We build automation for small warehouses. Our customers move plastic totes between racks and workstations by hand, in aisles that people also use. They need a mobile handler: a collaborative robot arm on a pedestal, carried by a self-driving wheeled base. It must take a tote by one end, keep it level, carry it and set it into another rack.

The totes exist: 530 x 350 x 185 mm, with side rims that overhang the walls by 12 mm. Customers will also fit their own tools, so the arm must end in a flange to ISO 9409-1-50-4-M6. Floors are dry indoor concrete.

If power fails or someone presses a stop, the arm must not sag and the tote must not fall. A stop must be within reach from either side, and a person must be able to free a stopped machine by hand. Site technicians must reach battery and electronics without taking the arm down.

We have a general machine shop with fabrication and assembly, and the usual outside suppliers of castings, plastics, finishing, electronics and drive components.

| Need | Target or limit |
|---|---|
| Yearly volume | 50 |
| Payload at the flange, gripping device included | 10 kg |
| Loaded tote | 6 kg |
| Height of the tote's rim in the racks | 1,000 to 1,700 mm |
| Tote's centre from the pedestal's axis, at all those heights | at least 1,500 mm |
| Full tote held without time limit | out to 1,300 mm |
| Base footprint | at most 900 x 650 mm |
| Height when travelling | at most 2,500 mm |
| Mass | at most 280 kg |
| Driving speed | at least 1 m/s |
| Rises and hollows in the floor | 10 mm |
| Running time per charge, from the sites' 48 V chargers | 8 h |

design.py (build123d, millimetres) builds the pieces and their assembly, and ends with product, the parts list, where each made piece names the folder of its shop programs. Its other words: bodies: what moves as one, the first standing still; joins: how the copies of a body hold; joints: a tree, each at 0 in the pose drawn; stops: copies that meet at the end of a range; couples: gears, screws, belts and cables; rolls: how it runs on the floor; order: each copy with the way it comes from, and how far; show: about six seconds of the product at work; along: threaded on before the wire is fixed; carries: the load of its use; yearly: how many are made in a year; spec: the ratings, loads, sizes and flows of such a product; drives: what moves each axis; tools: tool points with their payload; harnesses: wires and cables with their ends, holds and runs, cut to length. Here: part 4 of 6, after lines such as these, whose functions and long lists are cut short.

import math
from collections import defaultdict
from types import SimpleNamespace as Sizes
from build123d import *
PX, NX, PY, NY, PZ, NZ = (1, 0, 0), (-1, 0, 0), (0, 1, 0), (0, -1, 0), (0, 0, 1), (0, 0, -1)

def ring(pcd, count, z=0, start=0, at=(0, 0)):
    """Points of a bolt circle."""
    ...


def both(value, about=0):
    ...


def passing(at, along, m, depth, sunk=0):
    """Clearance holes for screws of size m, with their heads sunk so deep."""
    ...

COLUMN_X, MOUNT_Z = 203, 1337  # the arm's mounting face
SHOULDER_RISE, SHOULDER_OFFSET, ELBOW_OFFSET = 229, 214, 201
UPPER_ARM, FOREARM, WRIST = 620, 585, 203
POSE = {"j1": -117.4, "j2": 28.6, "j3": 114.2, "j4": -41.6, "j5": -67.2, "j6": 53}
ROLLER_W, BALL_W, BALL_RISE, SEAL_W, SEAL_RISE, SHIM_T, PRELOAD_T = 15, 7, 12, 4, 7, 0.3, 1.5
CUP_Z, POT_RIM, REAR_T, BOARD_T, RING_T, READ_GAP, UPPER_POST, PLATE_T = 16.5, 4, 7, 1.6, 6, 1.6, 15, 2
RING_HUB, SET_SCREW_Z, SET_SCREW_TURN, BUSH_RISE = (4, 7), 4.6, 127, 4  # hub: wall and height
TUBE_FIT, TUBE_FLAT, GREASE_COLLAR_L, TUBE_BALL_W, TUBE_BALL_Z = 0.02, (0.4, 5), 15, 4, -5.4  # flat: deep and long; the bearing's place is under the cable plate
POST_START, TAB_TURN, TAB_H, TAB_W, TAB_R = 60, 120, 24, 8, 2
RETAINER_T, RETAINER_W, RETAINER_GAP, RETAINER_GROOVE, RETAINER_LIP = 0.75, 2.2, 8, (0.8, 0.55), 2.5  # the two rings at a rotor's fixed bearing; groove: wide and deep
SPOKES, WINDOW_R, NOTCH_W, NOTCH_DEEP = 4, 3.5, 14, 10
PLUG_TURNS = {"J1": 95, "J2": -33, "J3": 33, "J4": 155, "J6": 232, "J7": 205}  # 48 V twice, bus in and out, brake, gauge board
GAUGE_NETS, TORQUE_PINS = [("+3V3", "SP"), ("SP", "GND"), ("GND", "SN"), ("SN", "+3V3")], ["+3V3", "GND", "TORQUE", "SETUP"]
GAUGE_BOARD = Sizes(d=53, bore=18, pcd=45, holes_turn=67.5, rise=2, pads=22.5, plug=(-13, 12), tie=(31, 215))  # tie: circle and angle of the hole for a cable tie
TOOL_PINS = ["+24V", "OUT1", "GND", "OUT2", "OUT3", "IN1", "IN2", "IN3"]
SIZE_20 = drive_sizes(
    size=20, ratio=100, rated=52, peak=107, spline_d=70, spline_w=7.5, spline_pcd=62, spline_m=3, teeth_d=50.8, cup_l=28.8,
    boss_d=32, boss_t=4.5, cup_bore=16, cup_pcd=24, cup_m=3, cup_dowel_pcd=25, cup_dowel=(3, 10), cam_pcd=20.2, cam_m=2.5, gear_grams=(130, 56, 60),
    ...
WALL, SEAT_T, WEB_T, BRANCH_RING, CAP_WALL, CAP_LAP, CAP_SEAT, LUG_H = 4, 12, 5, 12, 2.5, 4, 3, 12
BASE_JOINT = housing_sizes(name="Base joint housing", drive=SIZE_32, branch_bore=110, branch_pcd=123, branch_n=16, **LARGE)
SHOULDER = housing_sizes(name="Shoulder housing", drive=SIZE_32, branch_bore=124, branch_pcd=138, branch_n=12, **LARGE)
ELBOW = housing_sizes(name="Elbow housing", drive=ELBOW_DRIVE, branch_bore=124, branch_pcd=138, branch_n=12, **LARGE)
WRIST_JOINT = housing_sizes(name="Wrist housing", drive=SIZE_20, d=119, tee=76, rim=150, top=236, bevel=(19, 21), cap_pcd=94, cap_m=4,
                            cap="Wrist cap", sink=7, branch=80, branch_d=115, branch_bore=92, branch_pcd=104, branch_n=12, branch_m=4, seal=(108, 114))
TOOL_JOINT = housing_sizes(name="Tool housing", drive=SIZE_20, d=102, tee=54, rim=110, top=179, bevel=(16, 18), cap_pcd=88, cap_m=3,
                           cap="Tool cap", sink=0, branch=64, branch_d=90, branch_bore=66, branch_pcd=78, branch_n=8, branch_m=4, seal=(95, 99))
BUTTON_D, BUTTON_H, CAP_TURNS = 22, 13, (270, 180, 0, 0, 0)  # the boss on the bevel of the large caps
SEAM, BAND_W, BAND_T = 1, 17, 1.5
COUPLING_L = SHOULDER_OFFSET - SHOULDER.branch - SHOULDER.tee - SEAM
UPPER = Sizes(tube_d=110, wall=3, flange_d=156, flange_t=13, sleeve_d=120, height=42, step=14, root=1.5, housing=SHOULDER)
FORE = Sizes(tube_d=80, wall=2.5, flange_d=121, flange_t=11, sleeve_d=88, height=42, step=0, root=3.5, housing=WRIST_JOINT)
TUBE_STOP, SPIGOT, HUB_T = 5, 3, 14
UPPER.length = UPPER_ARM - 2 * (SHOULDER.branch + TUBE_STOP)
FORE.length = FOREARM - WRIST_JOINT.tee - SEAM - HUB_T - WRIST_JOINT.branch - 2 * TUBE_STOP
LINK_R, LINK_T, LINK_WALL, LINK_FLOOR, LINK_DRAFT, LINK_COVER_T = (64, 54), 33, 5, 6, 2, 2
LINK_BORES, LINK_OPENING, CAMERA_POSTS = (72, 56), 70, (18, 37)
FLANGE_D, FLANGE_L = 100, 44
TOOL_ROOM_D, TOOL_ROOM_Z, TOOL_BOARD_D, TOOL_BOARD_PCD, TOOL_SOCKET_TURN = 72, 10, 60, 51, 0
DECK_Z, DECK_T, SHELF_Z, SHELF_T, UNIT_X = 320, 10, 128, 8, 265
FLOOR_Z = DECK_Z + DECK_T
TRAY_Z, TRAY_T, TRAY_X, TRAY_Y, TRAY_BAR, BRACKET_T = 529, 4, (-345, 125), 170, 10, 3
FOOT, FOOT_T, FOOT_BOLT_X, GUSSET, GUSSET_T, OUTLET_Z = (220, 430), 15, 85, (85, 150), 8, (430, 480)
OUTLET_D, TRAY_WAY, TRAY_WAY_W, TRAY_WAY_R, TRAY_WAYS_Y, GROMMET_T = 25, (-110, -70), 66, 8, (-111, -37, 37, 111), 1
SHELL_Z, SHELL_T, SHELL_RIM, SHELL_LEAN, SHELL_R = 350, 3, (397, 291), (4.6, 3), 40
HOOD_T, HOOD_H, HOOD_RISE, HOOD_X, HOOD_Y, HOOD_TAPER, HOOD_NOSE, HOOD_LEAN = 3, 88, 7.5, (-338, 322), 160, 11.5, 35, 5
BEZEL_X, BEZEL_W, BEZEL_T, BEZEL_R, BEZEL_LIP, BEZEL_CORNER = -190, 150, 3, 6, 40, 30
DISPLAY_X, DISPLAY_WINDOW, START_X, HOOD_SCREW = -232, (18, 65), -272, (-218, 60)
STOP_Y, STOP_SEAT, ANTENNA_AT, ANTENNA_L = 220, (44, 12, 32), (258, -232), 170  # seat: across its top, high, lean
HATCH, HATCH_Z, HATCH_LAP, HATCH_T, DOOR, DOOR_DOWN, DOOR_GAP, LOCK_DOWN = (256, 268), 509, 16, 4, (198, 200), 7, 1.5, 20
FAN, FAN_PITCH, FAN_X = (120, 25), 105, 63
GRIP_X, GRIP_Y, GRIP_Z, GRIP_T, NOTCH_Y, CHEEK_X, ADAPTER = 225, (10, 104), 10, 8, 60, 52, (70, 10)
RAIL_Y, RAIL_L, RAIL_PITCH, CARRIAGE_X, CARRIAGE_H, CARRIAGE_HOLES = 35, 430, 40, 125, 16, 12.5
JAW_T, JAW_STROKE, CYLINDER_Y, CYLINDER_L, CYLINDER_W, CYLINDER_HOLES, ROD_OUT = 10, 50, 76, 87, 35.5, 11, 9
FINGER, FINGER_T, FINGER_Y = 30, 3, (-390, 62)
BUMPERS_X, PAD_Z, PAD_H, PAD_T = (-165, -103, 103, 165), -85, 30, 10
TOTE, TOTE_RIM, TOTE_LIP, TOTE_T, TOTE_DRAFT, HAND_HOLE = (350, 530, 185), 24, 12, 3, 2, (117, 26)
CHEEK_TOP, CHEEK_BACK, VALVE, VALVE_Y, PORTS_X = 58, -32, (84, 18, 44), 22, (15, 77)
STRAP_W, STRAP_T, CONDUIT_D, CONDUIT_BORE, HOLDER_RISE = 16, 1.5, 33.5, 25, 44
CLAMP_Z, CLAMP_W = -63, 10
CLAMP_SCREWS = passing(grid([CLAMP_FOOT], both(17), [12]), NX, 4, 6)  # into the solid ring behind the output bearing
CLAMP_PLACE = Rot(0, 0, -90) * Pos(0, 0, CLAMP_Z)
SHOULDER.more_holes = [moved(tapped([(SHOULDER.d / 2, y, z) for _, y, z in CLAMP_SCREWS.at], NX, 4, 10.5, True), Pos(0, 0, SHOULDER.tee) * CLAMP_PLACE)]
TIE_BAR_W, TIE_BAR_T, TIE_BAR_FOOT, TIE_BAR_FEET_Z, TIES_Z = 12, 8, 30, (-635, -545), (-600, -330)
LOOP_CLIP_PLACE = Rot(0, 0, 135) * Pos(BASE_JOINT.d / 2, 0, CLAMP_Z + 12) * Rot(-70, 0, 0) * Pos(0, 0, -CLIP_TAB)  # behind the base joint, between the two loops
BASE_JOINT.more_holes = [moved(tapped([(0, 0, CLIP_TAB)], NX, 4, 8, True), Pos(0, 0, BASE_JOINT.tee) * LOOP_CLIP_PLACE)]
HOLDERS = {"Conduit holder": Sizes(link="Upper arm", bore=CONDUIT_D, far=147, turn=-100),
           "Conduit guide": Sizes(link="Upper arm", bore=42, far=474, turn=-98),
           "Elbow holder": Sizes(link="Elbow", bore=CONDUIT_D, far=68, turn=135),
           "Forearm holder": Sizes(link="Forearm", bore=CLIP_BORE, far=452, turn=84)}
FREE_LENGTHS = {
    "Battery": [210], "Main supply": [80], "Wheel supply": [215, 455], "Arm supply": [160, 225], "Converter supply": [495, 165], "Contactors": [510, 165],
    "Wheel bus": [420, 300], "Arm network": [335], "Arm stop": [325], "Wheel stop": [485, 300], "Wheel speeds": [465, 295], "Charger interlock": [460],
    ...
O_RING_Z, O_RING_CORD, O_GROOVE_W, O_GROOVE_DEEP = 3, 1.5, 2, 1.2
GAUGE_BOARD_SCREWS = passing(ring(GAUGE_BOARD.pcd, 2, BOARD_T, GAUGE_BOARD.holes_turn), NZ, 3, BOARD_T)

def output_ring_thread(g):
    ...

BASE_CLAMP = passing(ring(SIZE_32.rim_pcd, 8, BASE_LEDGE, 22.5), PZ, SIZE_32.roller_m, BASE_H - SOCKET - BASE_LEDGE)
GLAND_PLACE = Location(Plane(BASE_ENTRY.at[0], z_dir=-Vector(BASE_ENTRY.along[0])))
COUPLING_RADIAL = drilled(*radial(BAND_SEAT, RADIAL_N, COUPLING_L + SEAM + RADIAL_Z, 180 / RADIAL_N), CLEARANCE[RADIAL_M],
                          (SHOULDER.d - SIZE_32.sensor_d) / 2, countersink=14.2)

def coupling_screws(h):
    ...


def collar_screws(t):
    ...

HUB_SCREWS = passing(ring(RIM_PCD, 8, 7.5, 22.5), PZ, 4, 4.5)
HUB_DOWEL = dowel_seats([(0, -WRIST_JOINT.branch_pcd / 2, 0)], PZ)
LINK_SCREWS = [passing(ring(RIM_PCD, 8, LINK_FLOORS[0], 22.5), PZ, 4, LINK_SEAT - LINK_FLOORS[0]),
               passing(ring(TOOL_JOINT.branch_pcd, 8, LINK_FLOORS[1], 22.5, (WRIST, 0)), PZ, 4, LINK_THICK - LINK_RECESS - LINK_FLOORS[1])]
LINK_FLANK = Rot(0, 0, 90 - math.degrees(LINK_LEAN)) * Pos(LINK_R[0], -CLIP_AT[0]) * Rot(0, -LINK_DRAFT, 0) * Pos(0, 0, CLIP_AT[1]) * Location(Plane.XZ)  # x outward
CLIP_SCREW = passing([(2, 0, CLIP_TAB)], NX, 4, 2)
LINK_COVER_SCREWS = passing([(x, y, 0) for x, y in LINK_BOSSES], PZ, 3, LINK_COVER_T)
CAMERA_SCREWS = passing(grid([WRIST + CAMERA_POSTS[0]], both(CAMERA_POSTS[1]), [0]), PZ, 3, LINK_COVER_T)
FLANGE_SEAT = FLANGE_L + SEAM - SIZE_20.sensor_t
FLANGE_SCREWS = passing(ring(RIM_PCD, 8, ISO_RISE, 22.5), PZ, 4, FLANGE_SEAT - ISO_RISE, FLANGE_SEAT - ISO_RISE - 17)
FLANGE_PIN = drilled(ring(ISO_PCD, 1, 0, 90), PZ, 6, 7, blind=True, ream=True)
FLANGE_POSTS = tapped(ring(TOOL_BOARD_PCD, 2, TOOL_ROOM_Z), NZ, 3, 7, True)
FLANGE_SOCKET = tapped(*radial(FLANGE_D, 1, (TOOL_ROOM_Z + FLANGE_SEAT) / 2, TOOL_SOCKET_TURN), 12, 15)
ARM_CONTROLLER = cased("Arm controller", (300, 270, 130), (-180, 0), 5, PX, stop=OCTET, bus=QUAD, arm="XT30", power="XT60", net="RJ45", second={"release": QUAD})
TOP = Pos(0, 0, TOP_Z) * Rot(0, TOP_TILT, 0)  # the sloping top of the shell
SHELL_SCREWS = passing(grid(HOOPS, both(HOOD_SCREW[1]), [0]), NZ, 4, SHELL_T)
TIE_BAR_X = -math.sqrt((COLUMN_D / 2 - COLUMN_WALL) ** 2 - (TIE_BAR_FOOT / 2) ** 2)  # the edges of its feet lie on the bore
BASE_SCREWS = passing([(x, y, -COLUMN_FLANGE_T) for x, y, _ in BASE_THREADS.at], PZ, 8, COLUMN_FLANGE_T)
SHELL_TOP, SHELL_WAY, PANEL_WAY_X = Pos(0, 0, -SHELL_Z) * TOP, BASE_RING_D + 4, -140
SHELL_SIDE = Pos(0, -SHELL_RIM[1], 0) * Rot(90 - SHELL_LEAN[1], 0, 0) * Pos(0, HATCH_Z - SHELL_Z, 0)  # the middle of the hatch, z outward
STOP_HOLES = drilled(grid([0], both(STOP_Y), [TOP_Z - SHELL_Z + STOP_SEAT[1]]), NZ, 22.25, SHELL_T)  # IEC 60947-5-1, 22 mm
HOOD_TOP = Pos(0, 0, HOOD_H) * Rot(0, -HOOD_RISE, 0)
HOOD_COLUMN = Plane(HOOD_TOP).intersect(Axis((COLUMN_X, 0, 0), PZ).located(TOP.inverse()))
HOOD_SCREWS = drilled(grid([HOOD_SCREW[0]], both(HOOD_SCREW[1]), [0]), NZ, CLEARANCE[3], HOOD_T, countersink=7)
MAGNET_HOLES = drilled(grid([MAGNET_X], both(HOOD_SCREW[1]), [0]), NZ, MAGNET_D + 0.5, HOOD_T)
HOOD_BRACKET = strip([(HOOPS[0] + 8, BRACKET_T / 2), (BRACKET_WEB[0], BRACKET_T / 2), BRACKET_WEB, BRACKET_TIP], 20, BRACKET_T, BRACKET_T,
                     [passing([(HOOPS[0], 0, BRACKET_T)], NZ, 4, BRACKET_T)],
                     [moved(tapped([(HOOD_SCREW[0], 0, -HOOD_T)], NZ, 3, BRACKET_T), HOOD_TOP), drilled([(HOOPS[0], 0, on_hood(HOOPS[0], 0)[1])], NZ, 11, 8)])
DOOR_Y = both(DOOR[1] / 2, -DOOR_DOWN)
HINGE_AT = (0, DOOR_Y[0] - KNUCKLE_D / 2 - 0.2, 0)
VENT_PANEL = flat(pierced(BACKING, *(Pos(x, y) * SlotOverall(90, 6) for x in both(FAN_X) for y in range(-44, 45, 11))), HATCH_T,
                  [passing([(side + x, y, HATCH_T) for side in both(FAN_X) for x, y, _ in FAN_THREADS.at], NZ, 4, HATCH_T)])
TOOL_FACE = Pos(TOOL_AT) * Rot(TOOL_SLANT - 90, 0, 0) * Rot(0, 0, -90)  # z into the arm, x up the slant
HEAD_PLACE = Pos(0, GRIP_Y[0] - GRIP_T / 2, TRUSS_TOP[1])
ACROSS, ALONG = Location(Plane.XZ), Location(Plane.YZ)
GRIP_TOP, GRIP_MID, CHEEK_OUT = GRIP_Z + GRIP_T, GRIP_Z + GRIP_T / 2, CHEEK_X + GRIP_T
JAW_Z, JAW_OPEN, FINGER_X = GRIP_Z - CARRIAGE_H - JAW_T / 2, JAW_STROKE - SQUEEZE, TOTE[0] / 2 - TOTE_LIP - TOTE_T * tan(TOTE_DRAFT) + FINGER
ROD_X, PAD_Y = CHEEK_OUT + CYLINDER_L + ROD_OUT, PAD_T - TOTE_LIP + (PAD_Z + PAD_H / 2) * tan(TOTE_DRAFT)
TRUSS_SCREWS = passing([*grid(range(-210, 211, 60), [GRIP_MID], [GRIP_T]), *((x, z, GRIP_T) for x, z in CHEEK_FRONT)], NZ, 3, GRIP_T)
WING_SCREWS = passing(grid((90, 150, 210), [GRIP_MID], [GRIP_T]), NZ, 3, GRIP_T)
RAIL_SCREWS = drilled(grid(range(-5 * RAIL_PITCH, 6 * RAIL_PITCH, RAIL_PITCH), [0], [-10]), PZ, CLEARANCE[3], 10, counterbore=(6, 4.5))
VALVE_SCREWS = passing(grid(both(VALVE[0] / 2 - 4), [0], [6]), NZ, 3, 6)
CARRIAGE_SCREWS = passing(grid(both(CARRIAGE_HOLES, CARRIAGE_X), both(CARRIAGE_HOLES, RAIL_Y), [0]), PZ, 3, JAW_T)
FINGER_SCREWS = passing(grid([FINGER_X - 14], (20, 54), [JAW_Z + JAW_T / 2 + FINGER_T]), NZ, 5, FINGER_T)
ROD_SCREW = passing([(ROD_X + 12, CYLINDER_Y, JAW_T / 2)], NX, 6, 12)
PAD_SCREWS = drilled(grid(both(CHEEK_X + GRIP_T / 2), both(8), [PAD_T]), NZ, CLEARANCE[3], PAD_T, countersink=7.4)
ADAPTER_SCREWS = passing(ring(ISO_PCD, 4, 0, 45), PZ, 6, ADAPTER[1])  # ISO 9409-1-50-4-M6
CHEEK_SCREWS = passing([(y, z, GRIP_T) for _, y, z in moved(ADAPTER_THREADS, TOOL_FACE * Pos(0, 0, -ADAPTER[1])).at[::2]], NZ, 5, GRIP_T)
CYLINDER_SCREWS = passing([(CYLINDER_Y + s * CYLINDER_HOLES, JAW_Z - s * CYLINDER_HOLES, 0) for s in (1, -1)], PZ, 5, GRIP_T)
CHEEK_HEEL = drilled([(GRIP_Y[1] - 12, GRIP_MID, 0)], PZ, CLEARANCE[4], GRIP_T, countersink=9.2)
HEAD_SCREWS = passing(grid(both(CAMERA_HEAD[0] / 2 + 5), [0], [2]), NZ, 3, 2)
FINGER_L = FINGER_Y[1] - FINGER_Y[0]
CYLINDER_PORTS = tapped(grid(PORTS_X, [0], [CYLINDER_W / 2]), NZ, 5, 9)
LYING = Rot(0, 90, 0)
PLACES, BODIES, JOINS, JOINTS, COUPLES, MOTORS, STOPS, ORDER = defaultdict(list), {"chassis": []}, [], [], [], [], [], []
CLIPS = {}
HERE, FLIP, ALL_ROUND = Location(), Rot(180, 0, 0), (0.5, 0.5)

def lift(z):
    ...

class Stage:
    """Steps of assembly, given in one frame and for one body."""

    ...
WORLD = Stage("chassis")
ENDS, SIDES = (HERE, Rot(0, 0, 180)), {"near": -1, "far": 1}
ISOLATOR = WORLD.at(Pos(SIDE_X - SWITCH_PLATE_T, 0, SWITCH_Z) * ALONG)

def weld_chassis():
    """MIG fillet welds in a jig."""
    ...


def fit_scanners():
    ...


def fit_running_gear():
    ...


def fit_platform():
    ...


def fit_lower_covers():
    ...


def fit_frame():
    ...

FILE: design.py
def fit_enclosure():
    shell = WORLD.aside().at(lift(SHELL_Z))
    skin = shell.put("Shell")
    hatch, vent = (shell.at(end * SHELL_SIDE * lift(-SHELL_T - HATCH_T)) for end in ENDS)
    frame = hatch.put("Hatch frame", way=NZ, join=("glue", skin))
    door = hatch.at(body="hatch")
    hatch.put("Hinge frame leaf", Pos(HINGE_AT), way=NZ, join=("glue", frame))
    leaf = door.put("Hinge door leaf", Pos(HINGE_AT), way=None)
    door.put("Hatch door", join=("glue", leaf))
    lock = door.at(Pos(0, DOOR_Y[1] - LOCK_DOWN, HATCH_T))
    key = lock.at(body="lock")
    lock.put("Lock body")
    key.put("Lock plug", way=None)
    lock.put("Lock nut", lift(-HATCH_T - 3), way=NZ)
    key.put("Lock cam", way=NZ)
    key.put("Lock screw", lift(-20) * FLIP, way=NZ)
    door.joint("hatch", "chassis", at=HINGE_AT, axis=PX, range=[0, 90], after={"lock": 90}, holds_by="hand")
    key.joint("lock", "hatch", range=[0, 90], holds_by=["Lock plug-1", "Lock body-1"])
    vent.put("Vent panel", way=NZ, join=("glue", skin))
    vent.put("Fan", *(Pos(x, 0) for x in both(FAN_X)), way=NZ)
    vent.screw(VENT_PANEL.cut[0], 12, "Button")
    for name, spot in zip(SIDES, STOP_HOLES.at):
        seat = shell.at(Pos(spot))
        head = seat.at(body=f"{name} stop head")
        pair = seat.put("Stop switch") + head.put("Stop head", way=None)
        seat.put("Stop nut", lift(-SHELL_T - 6), way=NZ)
        head.joint(f"{name} stop", "chassis", "slide", axis=NZ, range=[0, 5], holds_by=pair)
    mast = shell.at(SHELL_TOP * Pos(ANTENNA_AT))
    mast.put("Antenna")
    mast.put("Antenna nut", lift(-SHELL_T - 3.2), way=NZ)
    WORLD.take("shell", shell, travel=1000)
    top = WORLD.at(TOP)
    for y in both(HOOD_SCREW[1]):
        top.put("Hood bracket", Pos(0, y))
        top.at(Pos(0, y)).screw(HOOD_BRACKET.cut[0], 10, "Button")
    top.screw(passing(SHELL_SCREWS.at[2:], NZ, 4, SHELL_T), 8, "Button")
    top.put("Cowl", way=PX, travel=150, join=("glue", skin))
    top.put("Hood", path=[[0, 0, 80], [-150, 0, 0]])
    face = top.at(HOOD_TOP)
    face.screw(HOOD_SCREWS, 6, "Sunk")
    panel = top.aside()
    bezel = panel.put("Bezel")
    magnets = panel.at(HOOD_TOP * lift(-HOOD_T)).put("Bezel magnet", *map(Pos, MAGNET_HOLES.at), way=NZ, join=("glue", bezel))
    JOINS.extend([magnet, f"Hood bracket-{k}", "magnet"] for k, magnet in enumerate(magnets, 1))
    panel.at(HOOD_TOP).put("Display", Pos(DISPLAY_X, 0), way=NZ, join=("glue", bezel))
    panel.at(HOOD_TOP).put("Start button", Pos(START_X, 0, BEZEL_T))
    panel.at(HOOD_TOP).put("Start nut", Pos(START_X, 0, -3), way=NZ)
    face.take("display panel", panel)
    WORLD.put("Column ring", Pos(COLUMN_X, 0, top.point(HOOD_COLUMN)[2] + 2), join=("press", ["Column-1"]), in_place="wound")  # stretched on


def build_joint(name, h, case, out, speed):
    """A joint, built aside. case and out: the stages of its housing and of its output, both at the point where the branch meets the axis."""
    g, bench = h.drive, case.aside().at(lift(-h.tee))
    housing = bench.put(h.name)
    bench.dowel(h.branch_dowel, housing)
    fixed = bench.at(lift(h.sink))
    turning, output = fixed.at(body=f"{name} rotor"), Stage(out.body, out.frame * lift(h.sink - h.tee), bench.steps)
    named, geared = (lambda piece: f"{piece} {g.size}"), (lambda piece: f"{piece} {g.gear}")
    stator = fixed.put(named("Stator"), lift(g.stack_z), way=NZ, travel=140, join=("glue", housing))

    head = fixed.aside()
    spindle = head.at(body=turning.body)
    flange = head.put(named("Front flange"))
    head.put(f"Bearing {g.front_d} outer ring", lift(g.front_z), join=("press", flange))
    front = spindle.put(f"Bearing {g.front_d} inner ring", lift(g.front_z), way=None)
    head.put(named("Retaining ring"), lift(g.hub_z), travel=20, join=("snap", flange))
    shaft = spindle.put(named("Rotor shaft"), join=("press", front))
    rotor = spindle.put(named("Rotor"), lift(g.stack_z), travel=90, join=("glue", shaft))
    spindle.put(f"Bearing {g.rear_d} inner ring", lift(g.rear_z - 3), join=("press", shaft))  # the shaft's nose stands on the anvil
    head.put(f"Bearing {g.rear_d} outer ring", lift(g.rear_z - 3), way=None)
    spindle.put(named("Shaft ring"), lift(g.front_z - RETAINER_T), way=NZ, travel=20, join=("snap", shaft))
    head.put(named("Shaft seal"), lift(g.seal_z), way=NZ, join=("press", flange))
    cam = spindle.put(geared("Wave generator"), way=NZ)
    spindle.screw(g.cam_screws, 10)
    spline = head.put(geared("Circular spline"), way=NZ)
    head.screw(g.spline_screws, 4 * g.spline_m)
    fixed.take(f"{name} gear head", head, NZ, 180)
    cup = output.put(geared("Flexspline"), way=NZ, travel=70)
    fixed.put(named("Output bearing outer ring"), way=NZ)
    output.put(named("Output bearing inner ring"), way=None)
    fixed.screw(g.outer_screws, 25)
    bench.put(f"Seam seal {h.seal[1]}", way=NZ, join=("press", housing))

    sensing = output.aside()
    sensor = sensing.put(named("Torque sensor"))
    sensing.dowel(g.cup_dowels, sensor)
    sensing.dowel(g.dowels, sensor)
    gauges = sensing.put("Strain gauge", *(Pos(p) * FLIP for p in ring(sum(g.window) / 2, SPOKES, -g.sensor_t)), way=NZ, join=("glue", sensor))
    sensing.put(named("O-ring"), lift(O_RING_Z + O_GROOVE_W / 2))
    sensing.put(named("Friction shim"), lift(CUP_Z - SHIM_T))
    Stage(out.body, fixed.frame, sensing.steps).put(named("Cable tube"), Rot(0, 0, SET_SCREW_TURN), join=("glue", sensor))
    output.take(f"{name} sensor", sensing, NZ, 200)
    output.screw(g.inner_screws, 16)
    output.screw(g.cup_screws, 25)
    gauging = output.at(lift(-g.sensor_t - GAUGE_BOARD.rise) * Rot(0, 0, g.gauge_turn) * FLIP)
    gauging.put("Board washer", *(Pos(x, y, -GAUGE_BOARD.rise) for x, y, _ in GAUGE_BOARD_SCREWS.at))
    gauge_board = gauging.put("Gauge board")
    gauging.screw(GAUGE_BOARD_SCREWS, 8, "Button")

    fixed.put(named("Wave washer"), lift(g.rear_z - 3 + BALL_W))
    fixed.put(named("Rear flange"), travel=80)
    fixed.screw(g.rear_screws, 12)
    brake = fixed.put(named("Brake"), travel=80)
    turning.put(named("Brake disc"), way=None)
    fixed.screw(g.brake_screws, 20)
    turning.put(named("Motor encoder ring"), lift(g.board_z - READ_GAP), join=("glue", shaft))
    posts = lambda z: [Pos(p) for p in ring(g.board.pcd, 3, z, POST_START)]
    fixed.put(f"Spacer M3x{g.board.post}", *posts(g.brake_z))
    board = fixed.put(g.board.name, lift(g.board_z))
    spacers = fixed.put(f"Spacer M3x{UPPER_POST}", *posts(g.board_z + BOARD_T))
    hub = fixed.at(lift(g.ring_z) * Rot(0, 0, SET_SCREW_TURN), out.body)
    hub.put(named("Output encoder ring"))
    hub.put("Set screw M3x4", Pos(output_ring_thread(g).at[0]) * LYING * lift(-TUBE_FLAT[0]), way=PX, travel=6)
    holder = fixed.aside().at(lift(g.plate_z) * Rot(0, 0, TAB_TURN))
    tab = holder.put(named("Cable plate"))
    bush = holder.put(named("Tube bush"), way=NZ, join=("press", tab))
    holder.put(named("Tube bearing outer ring"), lift(TUBE_BALL_Z), way=NZ, join=("press", bush))
    holder.at(body=out.body).put(named("Tube bearing inner ring"), lift(TUBE_BALL_Z), way=None)
    fixed.take(f"{name} cable plate", holder)
    fixed.screw(passing(ring(g.board.pcd, 3, g.plate_z + PLATE_T, POST_START), NZ, 3, PLATE_T), 6)

    carried = h in (BASE_JOINT, SHOULDER)  # these two turn their own housing
    parent, child = (output, fixed) if carried else (fixed, output)
    child.joint(name, parent.body, range=RANGES[name])
    turning.joint(turning.body, fixed.body, at=(0, 0, g.stack_z))
    COUPLES.append({"follows": turning.body, "drive": name, "ratio": g.ratio if carried else -g.ratio, "between": cam + (spline if carried else cup), "unit": True})
    MOTORS.append({"joint": name, "by": stator + rotor, "rated": g.rated, "peak": g.peak, "speed": speed, "brake": True})
    return Sizes(name=name, h=h, g=g, bench=bench, case=case, fixed=fixed, output=output, housing=housing[0], stator=stator[0], brake=brake[0], board=board[0],
                 tab=tab[0], post=spacers[-1], sensor=sensor[0], gauges=gauges, gauging=gauging, gauge_board=gauge_board[0])


def branch(joint):
    return joint.case.at(Pos(joint.h.branch, 0, 0) * LYING)


def plug_in(joint, coupling, way):
    """A large joint's output and a coupling go together; a rubber band covers the screws."""
    coupling.take(joint.name, joint.bench, way)
    coupling.screw(COUPLING_RADIAL, 16, "Sunk")
    coupling.put("Joint band", lift(COUPLING_L - BAND_W), in_place="wound")  # stretched on


def fit_tube(name, t, start):
    """A tube is bonded into its two collars in a jig, which holds them by their pilots and dowel holes at their distance, in line and untwisted.
    It is then bolted on at start; returns the stage of its far collar."""
    span, link = t.length + 2 * TUBE_STOP, start.aside()
    collar = link.put(f"{name} collar")
    tube = link.put(f"{name} tube", lift(TUBE_STOP), join=("glue", collar))
    link.put(f"{name} collar", lift(span) * FLIP, join=("glue", tube))
    start.take(f"{name.lower()} tube", link)
    start.screw(collar_screws(t), 12, beside=ALL_ROUND)
    return start.at(lift(span) * FLIP)


LIMITS = {"j1": 360, "j2": 360, "j3": 160, "j4": 360, "j5": 112, "j6": 360}  # the tool joint lies in line with the forearm, and J5 can fold no further
ZEROS = {"j1": -180}  # where the lines' loop round the base is unwound
RANGES = {axis.upper(): list(both(limit, ZEROS.get(axis, 0) - POSE[axis])) for axis, limit in LIMITS.items()}
BASE = WORLD.at(Pos(COLUMN_X, 0, MOUNT_Z))
OUT_1 = BASE.at(lift(SHOULDER_RISE))
CASE_1 = OUT_1.at(Rot(0, 0, POSE["j1"]), "shoulder")
OUT_2 = CASE_1.at(Pos(SHOULDER_OFFSET, 0, 0) * LYING)
CASE_2 = OUT_2.at(Rot(0, 0, 180 + POSE["j2"]), "upper arm")
CASE_3 = CASE_2.at(Pos(UPPER_ARM, 0, 0) * Rot(0, 0, 180))
OUT_3 = CASE_3.at(Rot(0, 0, 180 + POSE["j3"]), "elbow")
CASE_4 = OUT_3.at(lift(-ELBOW_OFFSET) * LYING.inverse())
OUT_4 = CASE_4.at(Rot(0, 0, POSE["j4"]), "forearm")
CASE_5 = OUT_4.at(lift(-FOREARM) * LYING.inverse())
OUT_5 = CASE_5.at(Rot(0, 0, POSE["j5"]), "wrist")
CASE_6 = OUT_5.at(Pos(-WRIST, 0, 0) * LYING)
OUT_6 = CASE_6.at(Rot(0, 0, POSE["j6"]), "tool")
HUB = OUT_4.at(lift(-WRIST_JOINT.tee - SEAM - HUB_T))
LINK = OUT_5.at(lift(-WRIST_JOINT.tee - SEAM - LINK_T) * Rot(0, 0, 180))
FLANGE = OUT_6.at(lift(-TOOL_JOINT.tee - SEAM - FLANGE_L))
GRIPPER = FLANGE.at(TOOL_FACE.inverse())
STRAPPED = {"Upper arm": (CASE_2.at(LYING), "Upper arm tube-1"), "Elbow": (CASE_4.at(FLIP), "Wrist housing-1"), "Forearm": (OUT_4.at(FLIP), "Forearm tube-1")}
SHOULDER_CLAMP = CASE_2.at(CLAMP_PLACE)
LOOP_CLIP, WRIST_CLIP = CASE_1.at(LOOP_CLIP_PLACE), LINK.at(LINK_FLANK)


def fit_cap(case, h, turn=0):
    rim = case.at(lift(h.rim - h.tee) * Rot(0, 0, turn))
    rim.put(h.cap, travel=90)
    rim.screw(h.cap_screws, 12)


def fit_arm():
    j1 = build_joint("J1", BASE_JOINT, CASE_1, OUT_1, 120)
    foot = Stage("chassis", BASE.frame, j1.bench.steps)
    foot.put("Base foot", way=NZ)
    foot.screw(BASE_CLAMP, 20)
    foot.at(GLAND_PLACE).put("Cable gland")
    BASE.take("J1", j1.bench)
    BASE.screw(BASE_SCREWS, 30, beside=ALL_ROUND)
    branch(j1).put("Shoulder coupling")
    branch(j1).screw(coupling_screws(BASE_JOINT), 16)
    j2 = build_joint("J2", SHOULDER, CASE_2, OUT_2, 120)
    plug_in(j2, branch(j1), PZ)
    collar = fit_tube("Upper arm", UPPER, branch(j2))
    j3 = build_joint("J3", ELBOW, CASE_3, OUT_3, 180)
    collar.take("J3", j3.bench, NZ)
    collar.screw(collar_screws(UPPER), 12, beside=ALL_ROUND)
    j4 = build_joint("J4", WRIST_JOINT, CASE_4, OUT_4, 225)
    coupling = Stage("elbow", branch(j4).frame, j4.bench.steps)
    coupling.put("Elbow coupling")
    coupling.screw(coupling_screws(WRIST_JOINT), 16)
    plug_in(j4, branch(j4), NZ)
    hub = HUB.aside()
    hub.dowel(HUB_DOWEL, hub.put("Forearm hub"))
    HUB.take("forearm hub", hub, NZ)
    HUB.screw(HUB_SCREWS, 12)
    collar = fit_tube("Forearm", FORE, HUB.at(FLIP))
    j5 = build_joint("J5", WRIST_JOINT, CASE_5, OUT_5, 225)
    collar.take("J5", j5.bench, NZ)
    collar.screw(collar_screws(FORE), 12, beside=ALL_ROUND)
    LINK.put("Wrist link", way=NZ)
    LINK.screw(LINK_SCREWS[0], 12)
    j6 = build_joint("J6", TOOL_JOINT, CASE_6, OUT_6, 225)
    fit_cap(Stage("wrist", CASE_6.frame, j6.bench.steps), TOOL_JOINT)  # the fifth joint will stand in its way
    LINK.take("J6", j6.bench, travel=10)
    LINK.screw(LINK_SCREWS[1], 12)
    end = FLANGE.aside()
    end.put("Tool flange")
    end.at(Location(Plane(FLANGE_SOCKET.at[0], z_dir=-Vector(FLANGE_SOCKET.along[0])))).put("Tool socket")
    end.put("Board washer", *map(Pos, FLANGE_POSTS.at))
    end.put("Tool board", lift(TOOL_ROOM_Z + 2))
    end.screw(passing(ring(TOOL_BOARD_PCD, 2, TOOL_ROOM_Z + 2 + BOARD_T), NZ, 3, BOARD_T), 10)
    FLANGE.take("tool flange", end, NZ)
    FLANGE.screw(FLANGE_SCREWS, 25)
    return j1, j2, j3, j4, j5, j6


def close_arm(joints):
    cover = LINK.aside().at(lift(-LINK_COVER_T))
    cover.put("Link lid", lift(LINK_COVER_T), join=("glue", cover.put("Link cover")))
    cover.put("Wrist camera", Pos(WRIST + CAMERA_POSTS[0], 0, LINK_COVER_T))
    cover.screw(CAMERA_SCREWS, 6, "Button")
    LINK.take("link cover", cover, NZ)
    LINK.at(lift(-LINK_COVER_T)).screw(LINK_COVER_SCREWS, 8, "Button")
    for joint, turn in zip(joints, CAP_TURNS):
        fit_cap(joint.case, joint.h, turn)
    for name, holder in HOLDERS.items():
        along, carrier = STRAPPED[holder.link]
        holder.stage = along.at(lift(holder.far) * Rot(0, 0, holder.turn))
        holder.copy, = holder.stage.put(name, way=PX, travel=20)
        holder.stage.put(f"{holder.link} strap", join=("tie", [carrier, holder.copy]), in_place="wound")
    SHOULDER_CLAMP.put("Conduit clamp", way=PX, travel=20)
    SHOULDER_CLAMP.put("Conduit insert", Pos(SHOULDER.d / 2 + HOLDER_RISE, 0, -CLAMP_W / 2) * FLIP, way=None)
    SHOULDER_CLAMP.screw(CLAMP_SCREWS, 12, "Button")
    for piece, seat in (("Loop clip", LOOP_CLIP), ("Wrist clip", WRIST_CLIP)):
        seat.put(piece, way=PX, travel=20)
        seat.screw(CLIP_SCREW, 8, "Button")


def fit_gripper():
    adapter = FLANGE.at(lift(-ADAPTER[1]))
    pinned = adapter.aside()
    carrier = pinned.put("Tool adapter")
    pinned.put("Tool pin", Pos(FLANGE_PIN.at[0]), join=("press", carrier))
    pinned.put("Centring spigot", lift(ADAPTER[1]), join=("press", carrier))
    adapter.take("tool adapter", pinned, NZ)
    adapter.screw(ADAPTER_SCREWS, 20)
    frame = GRIPPER.aside()
    base = frame.put("Gripper plate", lift(GRIP_Z))
    rail = frame.at(Pos(0, RAIL_Y, GRIP_Z))
    rail.put("Guide rail", way=NZ)
    hands = {"right jaw": 1, "left jaw": -1}
    rail.screw(RAIL_SCREWS, 12)
    for body, hand in hands.items():
        rail.at(body=body).put("Carriage", Pos(hand * CARRIAGE_X, 0), way=(hand, 0, 0), travel=140)
        outward = lambda holes, x: Sizes(**{**vars(holes), "at": [(hand * (x + w), u, v) for u, v, w in holes.at], "along": [(hand * a[2], 0, 0) for a in holes.along]})
        frame.put("Cheek", Pos(hand * (CHEEK_X + GRIP_T / 2) - GRIP_T / 2, 0) * ALONG, way=PY, travel=120)
        frame.screw(outward(CHEEK_HEEL, CHEEK_X), 16, "Sunk")
        barrel = frame.at(Pos(hand * CHEEK_OUT, CYLINDER_Y, JAW_Z) * Rot(0, 0, 90 - 90 * hand))
        rod = barrel.at(LYING, body)
        cylinder = barrel.put("Cylinder", way=NZ) + rod.put("Cylinder rod", way=None)
        frame.screw(outward(CYLINDER_SCREWS, CHEEK_X), 16, "Button")
        barrel.put("Air fitting", *map(Pos, CYLINDER_PORTS.at))
        slide = frame.aside().at(body=body)
        jaw = lift(JAW_Z) * Rot(0, 90 - 90 * hand, 0) * lift(-JAW_T / 2)
        slide.put("Jaw", jaw)
        corner = Plane((hand * FINGER_X, FINGER_Y[hand < 0], FINGER_SCREWS.at[0][2]), (-hand, 0, 0), (0, -hand, 0))
        slide.put(body.capitalize().replace("jaw", "finger"), Location(corner) * lift(-FINGER_L))
        slide.screw(passing([(hand * x, y, z) for x, y, z in FINGER_SCREWS.at], NZ, 5, FINGER_T), 12, "Button")
        frame.take(body, slide, NZ)
        frame.at(body=body).screw(passing([(hand * x, y, JAW_Z - JAW_T / 2) for x, y, _ in CARRIAGE_SCREWS.at], PZ, 3, JAW_T), 14)
        frame.at(jaw, body).screw(ROD_SCREW, 20)
        rod.joint(body, "tool", "slide", range=[0, JAW_OPEN])  # without a tote it closes 3 further
        MOTORS.append({"joint": body, "by": cylinder, "rated": 140, "peak": 140, "speed": 100})
    front = frame.at(Pos(0, GRIP_Y[0]) * ACROSS)
    front.put("Truss")
    front.screw(TRUSS_SCREWS, 16, "Button")
    frame.put("Camera head", HEAD_PLACE)
    frame.at(HEAD_PLACE).screw(HEAD_SCREWS, 8, "Button")
    for hand in hands.values():
        frame.put("Wing", Pos(0, GRIP_Y[1] + GRIP_T / 2) * Rot(0, 0, 90 - 90 * hand) * ACROSS * lift(-GRIP_T / 2), way=PY)
        frame.screw(passing([(hand * x, GRIP_Y[1] + GRIP_T, z) for x, z, _ in WING_SCREWS.at], NY, 3, GRIP_T), 16, "Button")
    frame.put("Bumper", *(Pos(x, 0, GRIP_Z) for x in BUMPERS_X), way=NY, join=("glue", base))
    pad = frame.at(Pos(0, PAD_Y, PAD_Z) * ACROSS)
    pad.put("Thrust pad")
    pad.screw(PAD_SCREWS, 16, "Sunk")
    pad.put("Tote sensor", way=NZ)
    valve = frame.at(Pos(0, VALVE_Y, GRIP_TOP))
    valve.put("Valve")
    valve.screw(VALVE_SCREWS, 12)
    GRIPPER.take("gripper", frame, NY, 120)
    for hand in hands.values():
        GRIPPER.screw(passing([(hand * CHEEK_OUT, y, z) for y, z, _ in CHEEK_SCREWS.at], (-hand, 0, 0), 5, GRIP_T), 16)
    GRIPPER.put("Tote", Pos(0, -TOTE[1] / 2), way=NY, travel=450)


weld_chassis()
fit_scanners()
fit_running_gear()
fit_platform()
fit_frame()
fit_lower_covers()
fit_enclosure()
ARM = fit_arm()
close_arm(ARM)
fit_gripper()


# ---------------------------------------------------------------- wiring
# 48 V, 25 A, fused 40 A: battery, main switch and power unit, whose two contactors feed the arm controller (15 A) and the wheel drive (12 A), which work
#     in turn; ahead of the contactors, the converter (6 A). The main switch cuts both poles of every load. The wheel drive also opens the two bogie locks.
# Charging, 15 A: each socket to a fused port of the battery, ahead of the main switch. The pilot contacts close the port's relay, so an open socket
#     is dead, and the battery reports a plugged charger to the safety controller, which holds the wheels stopped.
# 48 V, 12 A and 25 A for the second of a fast lift, and the field bus on two twisted pairs: arm controller, then board to board through the six joints to
#     the tool board. Each board has a time-lag fuse: 15 A before silicone wire that bears 21, in the wrist 7 A before wire that bears 9 or more.
#     Each drive board runs its own motor and brake and reads its two encoder rings directly.
# 3.3 V, 13 mA: each drive board to its gauge board on the torque sensor. Only that supply and serial data cross the joint.
# 48 V, 1 A: the brake release behind the hatch, from its own battery, which the 24 V keep charged. While its knob is pressed it opens the brakes of both
#     wheels, or of the one joint that it selects; the motors' windings stay shorted and damp the movement.
# Air, 6 bar: compressor and receiver, dress pack, valve, and both ends of the two cylinders. The receiver is dumped when the main switch is off.
# 24 V, 12 A: converter to computer, router, safety controller (and from it the scanners), compressor, fans and wrist camera, whose head is on the gripper.
# 24 V, 0.6 A: tool board to the two coils of the gripper's valve and its three sensors. Without current the valve shuts all its ports: the fingers stay
#     where they are, but keep a tote only until air leaks; the jaws still need closing springs. Its throttles hold them to 100 mm/s.
# Ethernet: the computer finds its way by the ranges of both scanners, the wheels' encoders and its inertial sensor; it reads the safety controller by the router.
# Stop buttons and scanners reach the safety controller on two channels. By two-channel stop lines it has arm controller and wheel drive brake at once, and
#     when they stand, after 0.7 s at most, drops both contactors, whereupon the brakes close. The start button restores them.
#     It reads both wheel encoders to choose the scanners' fields, and lets the wheels go only while the arm controller reports the carrying pose.

HARNESSES = []
COLOURS = ("white", "brown", "green", "yellow", "grey", "pink", "blue", "red", "black", "violet")
BUS = ((("TXP", "1", "yellow"), ("TXN", "2", "orange")), (("RXP", "3", "white"), ("RXN", "4", "blue")))


def harness(name, after, ends, holds, runs, **content):
    """Between each two ends or holds of a run goes the next of the harness's free lengths."""
    lengths, laid = iter(FREE_LENGTHS.get(name, ())), []
    for run in runs:
        run = run if isinstance(run, dict) else {"via": run}
        via = [item for stop in run["via"][:-1] for item in ([stop, next(lengths, 0)] if isinstance(stop, str) else [list(stop)])]
        laid.append({**run, "via": [*via, run["via"][-1]]})
    HARNESSES.append({"name": name, "after": after, "ends": ends, "holds": holds, "runs": laid, **content})


def end(stage, on, by, at, out, row=PY, **more):
    return {"on": on, "by": by, "at": stage.point(at), "out": stage.way(out), "row": stage.way(row), **more}

def hold(stage, at, along, **what):
    return {**what, "at": stage.point(at), "along": stage.way(along)}


def socket_of(unit, key):
    kind, mouth = unit.sockets[key]
    return end(unit.stage, unit.name + "-1", kind, mouth.origin, unit.out)


def plug(joint, ref, **more):
    return {"board": joint.board, "ref": ref, **more}


def round_axis(stage, *spots):
    return [stage.point(ring(2 * r, 1, z, turn)[0]) for r, turn, z in spots]


def wire_joint(j):
    g, fixed, after = j.g, j.fixed, f"@{j.name} cable plate"
    rim, top, low = g.board.d / 2 + 3, g.board_z + BOARD_T, g.rear_z - NOTCH_DEEP + 2.5
    arch = top + g.board.motor_plug + 13
    harness(f"{j.name} motor", after, {"coils": end(fixed, j.stator, "lead", (g.stator_d / 2 - 2.2, 0, low), PX, pitch=2.6), "board": plug(j, "J5", fitted_in_place=True)}, {},
            [["coils", *round_axis(fixed, (rim, 0, low + 10), (rim, 0, arch - 9), (g.board.flat + 1, 0, arch)), "board"]],
            wires=[[phase, f"coils.{k}", f"board.{k}", f"AWG{16 if g.amps > 6 else 20} silicone {colour}", g.amps]
                   for k, (phase, colour) in enumerate(zip("UVW", ("brown", "black", "grey")), 1)])
    harness(f"{j.name} brake", after, {"coil": end(fixed.at(Rot(0, 0, 255)), j.brake, "lead", (g.brake_d / 2, 0, g.brake_z + 13), PX), "board": plug(j, "J6")}, {},
            [["coil", *round_axis(fixed, (rim, 255, top - 4), (rim - 2, 250, top + 14), (g.board.plugs + 3, 238, top + 18)), "board"]],
            wires=[[net, f"coil.{k}", f"board.{k}", f"AWG26 {colour}", round(g.brake_watts / 48, 2)] for k, net, colour in ((1, "+48V", "red"), (2, "BRAKE", "black"))])
    bore, reach = g.tube_d / 2 - g.tube_wall, sum(g.window) / 4
    for k, (gauge, nets) in enumerate(zip(j.gauges, GAUGE_NETS)):
        ends = {"gauge": end(j.output.at(Rot(0, 0, 90 * k)), gauge, "lead", (reach - 2, 0, -g.sensor_t - 0.4), NZ), "pads": {"board": j.gauge_board, "ref": f"J{k + 2}"}}
        harness(f"{j.name} gauge {k + 1}", after, ends, {}, [["gauge", *round_axis(j.gauging, (GAUGE_BOARD.pads + 4, -90 * k, BOARD_T + 4)), "pads"]],
                wires=[[net, f"gauge.{n}", f"pads.{n}", f"AWG30 PTFE {COLOURS[2 * k + n - 1]}", 0.01] for n, net in enumerate(nets, 1)])
    holds = {"face": hold(j.gauging.at(Rot(0, 0, GAUGE_BOARD.tie[1])), (GAUGE_BOARD.bore / 2 + 2.4, 0, BOARD_T + 1.2), PY, tie=j.gauge_board),
             "arm": hold(fixed, (-g.tab_x - 6, 0, g.plate_z + PLATE_T + 1.3), NX, tie=j.tab)}
    mouth = round_axis(j.gauging, (bore - 1.6, 285, -3))[0]
    x, y, _ = (fixed.frame.inverse() * Pos(mouth)).position
    along_wall = [(bore - 1.6, between(math.degrees(math.atan2(y, x)) % 360, 180, share), share * (g.plate_z + 3)) for share in (0.25, 0.5, 0.75, 1)]
    runs = [["sensor", j.gauging.point(-13, 0, BOARD_T + 2), "face"],
            ["face", mouth, *round_axis(fixed, *along_wall, (bore + 5, 180, g.plate_z + 7)), "arm"],
            ["arm", *round_axis(fixed, (g.board.plugs + 3, 195, g.plate_z + 5)), "board"]]
    harness(f"{j.name} torque", after, {"sensor": {"board": j.gauge_board, "ref": "J1"}, "board": plug(j, "J7", fitted_in_place=True)}, holds,
            [{"via": run, "cover": "twisted"} for run in runs],
            wires=[[net, f"sensor.{k}", f"board.{k}", f"AWG28 PTFE {colour}", 0.02] for k, (net, colour) in enumerate(zip(TORQUE_PINS, COLOURS), 1)])


def fan_out(j, side, power, bus, arches):
    """The two plugs of the daisy chain on a board, and the runs that arch from them to its tie."""
    ends = {f"{side} {name}": plug(j, ref, fitted_in_place=True, keyed="label") for name, ref in (("power", power), ("bus", bus))}
    return ends, [[name, *round_axis(j.fixed, *((j.g.board.plugs + out, turn, j.g.plate_z + rise) for out, turn, rise in arch)), side] for name, arch in zip(ends, arches)]


def between(a, b, share):
    return a + (b - a) * share


def through_tube(j, side, bus):
    """From a board over the tie tab and down the hollow axis."""
    g = j.g
    tie = hold(j.fixed.at(Rot(0, 0, TAB_TURN)), (g.tab_x + PLATE_T + 3, 0, g.plate_z + TAB_H - 4), PZ, tie=j.tab)
    way = round_axis(j.fixed, (g.tab_x / 2 + 2, TAB_TURN, g.plate_z + TAB_H + 11), *((1.5, -20, z) for z in (g.plate_z + 16, g.plate_z / 2, -g.sensor_t - 3)))
    arch = [(0, between(PLUG_TURNS[bus], TAB_TURN, share), rise) for share, rise in ((0.25, 6), (0.75, 9))]
    return (*fan_out(j, side, "J1", bus, ([], arch)), tie, way)


def through_branch(j, side, bus):
    """From a board, tied to one of its spacers, down the housing's wall and out of its branch."""
    h, g, case, post = j.h, j.g, j.case.at(lift(-j.h.tee)), POST_START - 120
    wall, web = h.d / 2 - WALL, h.sink + g.stack_z + g.stack / 2
    tie = hold(j.fixed.at(Rot(0, 0, post)), (g.board.pcd / 2 + (5.2 if g is SIZE_20 else 6), 0, g.plate_z - 6), NZ, tie=j.post)
    way = [*round_axis(j.fixed, (g.board.d / 2 + 4, post + 3, g.board_z - 4)), *round_axis(case, (wall - 5, -28, web + 22)),
           case.point(wall + 1, -12, web + 9), case.point(h.branch + 4, -4, max(h.tee, web) + 2)]
    arch = [(out, between(PLUG_TURNS[bus], post, share), rise) for out, share, rise in ((-4, 0.25, 16), (4, 0.75, 24))]
    return (*fan_out(j, side, "J2", bus, ([(8, between(PLUG_TURNS["J2"], post, 0.5), 20)], arch)), tie, way)


def daisy_chain(name, after, source, points, load, gauge, amps, ties=(), **cover):
    (ends_a, runs_a, hold_a, way_a), (ends_b, runs_b, hold_b, way_b) = source, load
    plus = ">".join(dict.fromkeys("BRANCH" if plug_.get("ref") == "J2" else "+48V" for plug_ in (ends_a["from power"], ends_b["to power"])))
    harness(name, after, {**ends_a, **ends_b}, {"from": hold_a, "to": hold_b, **dict(ties)}, [*runs_a, {"via": ["from", *way_a, *points, *reversed(way_b), "to"], **cover}, *runs_b],
            wires=[[net, f"from power.{k}", f"to power.{k}", f"AWG{gauge} silicone {colour}", amps] for k, net, colour in ((1, "GND", "black"), (2, plus, "red"))],
            cables=[{"kind": "2x0.05 PTFE twisted pair robot cable", "d": 1.4, "from": "from bus", "to": "to bus",
                     "cores": [[f"OUT_{net}>IN_{net}", pin, pin, colour, 0.02] for net, pin, colour in pair]} for pair in BUS])


def later(side, step):
    """One side of a daisy chain, threaded and plugged in at a later step."""
    ends, runs, tie, way = side
    return {name: {**plug_, "after": step} for name, plug_ in ends.items()}, runs, {**tie, "after": step}, way


def column_ties(y, d, rise=0):
    return {name: hold(BASE, (TIE_BAR_X + TIE_BAR_T + d / 2, y, z + rise), PZ, tie="Tie bar-1", after="Tie bar-1") for name, z in zip(("low", "high"), TIES_Z)}


def wire_arm():
    j1, j2, j3, j4, j5, j6 = ARM
    for joint in ARM:
        wire_joint(joint)
    controller = ({"from power": socket_of(ARM_CONTROLLER, "arm"), "from bus": socket_of(ARM_CONTROLLER, "bus")},
                  [*({"via": [name, (60, y, OUTLET_Z[0] - 10), (COLUMN_X - 55, y / 4, OUTLET_Z[0]), (COLUMN_X - 10, 25, OUTLET_Z[0] + 70), "low"], "cover": cover}
                     for name, y, cover in (("from power", 10, "bonded"), ("from bus", -20, "twisted"))),
                   {"via": ["low", "high", *(BASE.point(p) for p in ((-36, 20, -80), (-36, 24, -6), (-30, 16, 8))), "from"], "cover": "ties"}],
                  hold(BASE, (-14, 12, 6), PX, tie="Cable bridge-1", after="Cable bridge-1"), [BASE.point(0, 6, 40)])
    daisy_chain("J1 supply", "@J1", controller, [], through_tube(j1, "to", "J3"), 16, 12, column_ties(6, 6.4, 20))
    daisy_chain("J2 supply", "@J2", through_branch(j1, "from", "J4"), [], through_tube(j2, "to", "J3"), 16, 10)
    daisy_chain("J3 supply", "@J3", through_branch(j2, "from", "J4"), [], through_branch(j3, "to", "J3"), 16, 7, cover="braid")
    daisy_chain("J4 supply", "@J4", through_tube(j3, "from", "J4"), [], through_branch(j4, "to", "J3"), 16, 5)
    daisy_chain("J5 supply", "@J5", through_tube(j4, "from", "J4"), [], through_branch(j5, "to", "J3"), 20, 3.5)
    daisy_chain("J6 supply", "@J6 cable plate", later(through_tube(j5, "from", "J4"), "@J6"),
                [LINK.point(20, 0, 12), LINK.point(WRIST - 60, 0, 18)], through_branch(j6, "to", "J3"), 20, 2)
    tool = ({f"to {name}": {"board": "Tool board-1", "ref": ref, "fitted_in_place": True} for name, ref in (("power", "J1"), ("bus", "J2"))},
            [[f"to {name}", *(FLANGE.point(x, side * y, z) for x, y, z in ((-19, 19, 31), (-29, 11, 28), (-22, 3, 24), (-6, 2, 24))), "to"] for name, side in (("power", 1), ("bus", -1))],
            hold(FLANGE, (1, 0, FLANGE_SEAT + 2), PZ, by="glue", on=j6.sensor), [])
    source = through_tube(j6, "from", "J4")
    daisy_chain("Tool supply", "@J6 cable plate", (*source[:3], source[3][:-1]), [], tool, 22, 0.5)
    pigtail = end(FLANGE, "Tool socket-1", "lead", Vector(FLANGE_SOCKET.at[0]) - (10, 0, 0), NX, pitch=0.9)
    harness("Tool socket", "Tool board-1", {"socket": pigtail, "board": {"board": "Tool board-1", "ref": "J3", "fitted_in_place": True}}, {},
            [["socket", FLANGE.point(21, 0, 30), "board"]],
            wires=[[net, f"socket.{k}", f"board.{k}", f"AWG28 PTFE {colour}", 0.2] for k, (net, colour) in enumerate(zip(TOOL_PINS, COLOURS), 1)])


def cable(name, a, b, points, cores=(), area=0.5, amps=0.5, after="Converter-1", **kind):
    """One cable between two units; without cores it is ready-made."""
    loads = amps if isinstance(amps, tuple) else [amps] * len(cores)
    what = {"kind": f"{len(cores)}x{area:g} cable", "cores": [[net, str(k), str(k), *rest] for k, (net, *rest) in enumerate(zip(cores, COLOURS, loads), 1)]} if cores else {}
    holds = {"clip": CLIPS[name]} if name in CLIPS else {}
    harness(name, after, {"a": {**a, "keyed": "label"}, "b": {**b, "keyed": "label"}}, holds, [["a", *points, "b"]], cables=[{**what, **kind, "from": "a", "to": "b"}])


def under_tray(y):
    return [(sum(TRAY_WAY) / 2, y, TRAY_Z + 3), (-55, y, TRAY_Z - 44), (0, y, TRAY_Z - 57)]


def under_deck(y, x, far, through=None):
    """From the tray, past the arm controller and through the deck, then in a clip over the battery toward x."""
    through = through or y
    return [*under_tray(y), (30, between(y, through, 0.5), FLOOR_Z + 80), (35, through, FLOOR_Z + 8), "clip", (x, far, DECK_Z - 32)]


ETHERNET, DC_48, DC_24 = {"kind": "Cat6 patch cable", "d": 4.5}, ("GND", "+48V"), ("GND", "+24V")
CHANNELS, CARRYING = ("A1", "A2", "B1", "B2"), ("CARRY_A1", "CARRY_A2", "CARRY_B1", "CARRY_B2")
ENCODERS = [f"{side.upper()}_{track}{sign}" for side in SIDES for track in "AB" for sign in "PN"]
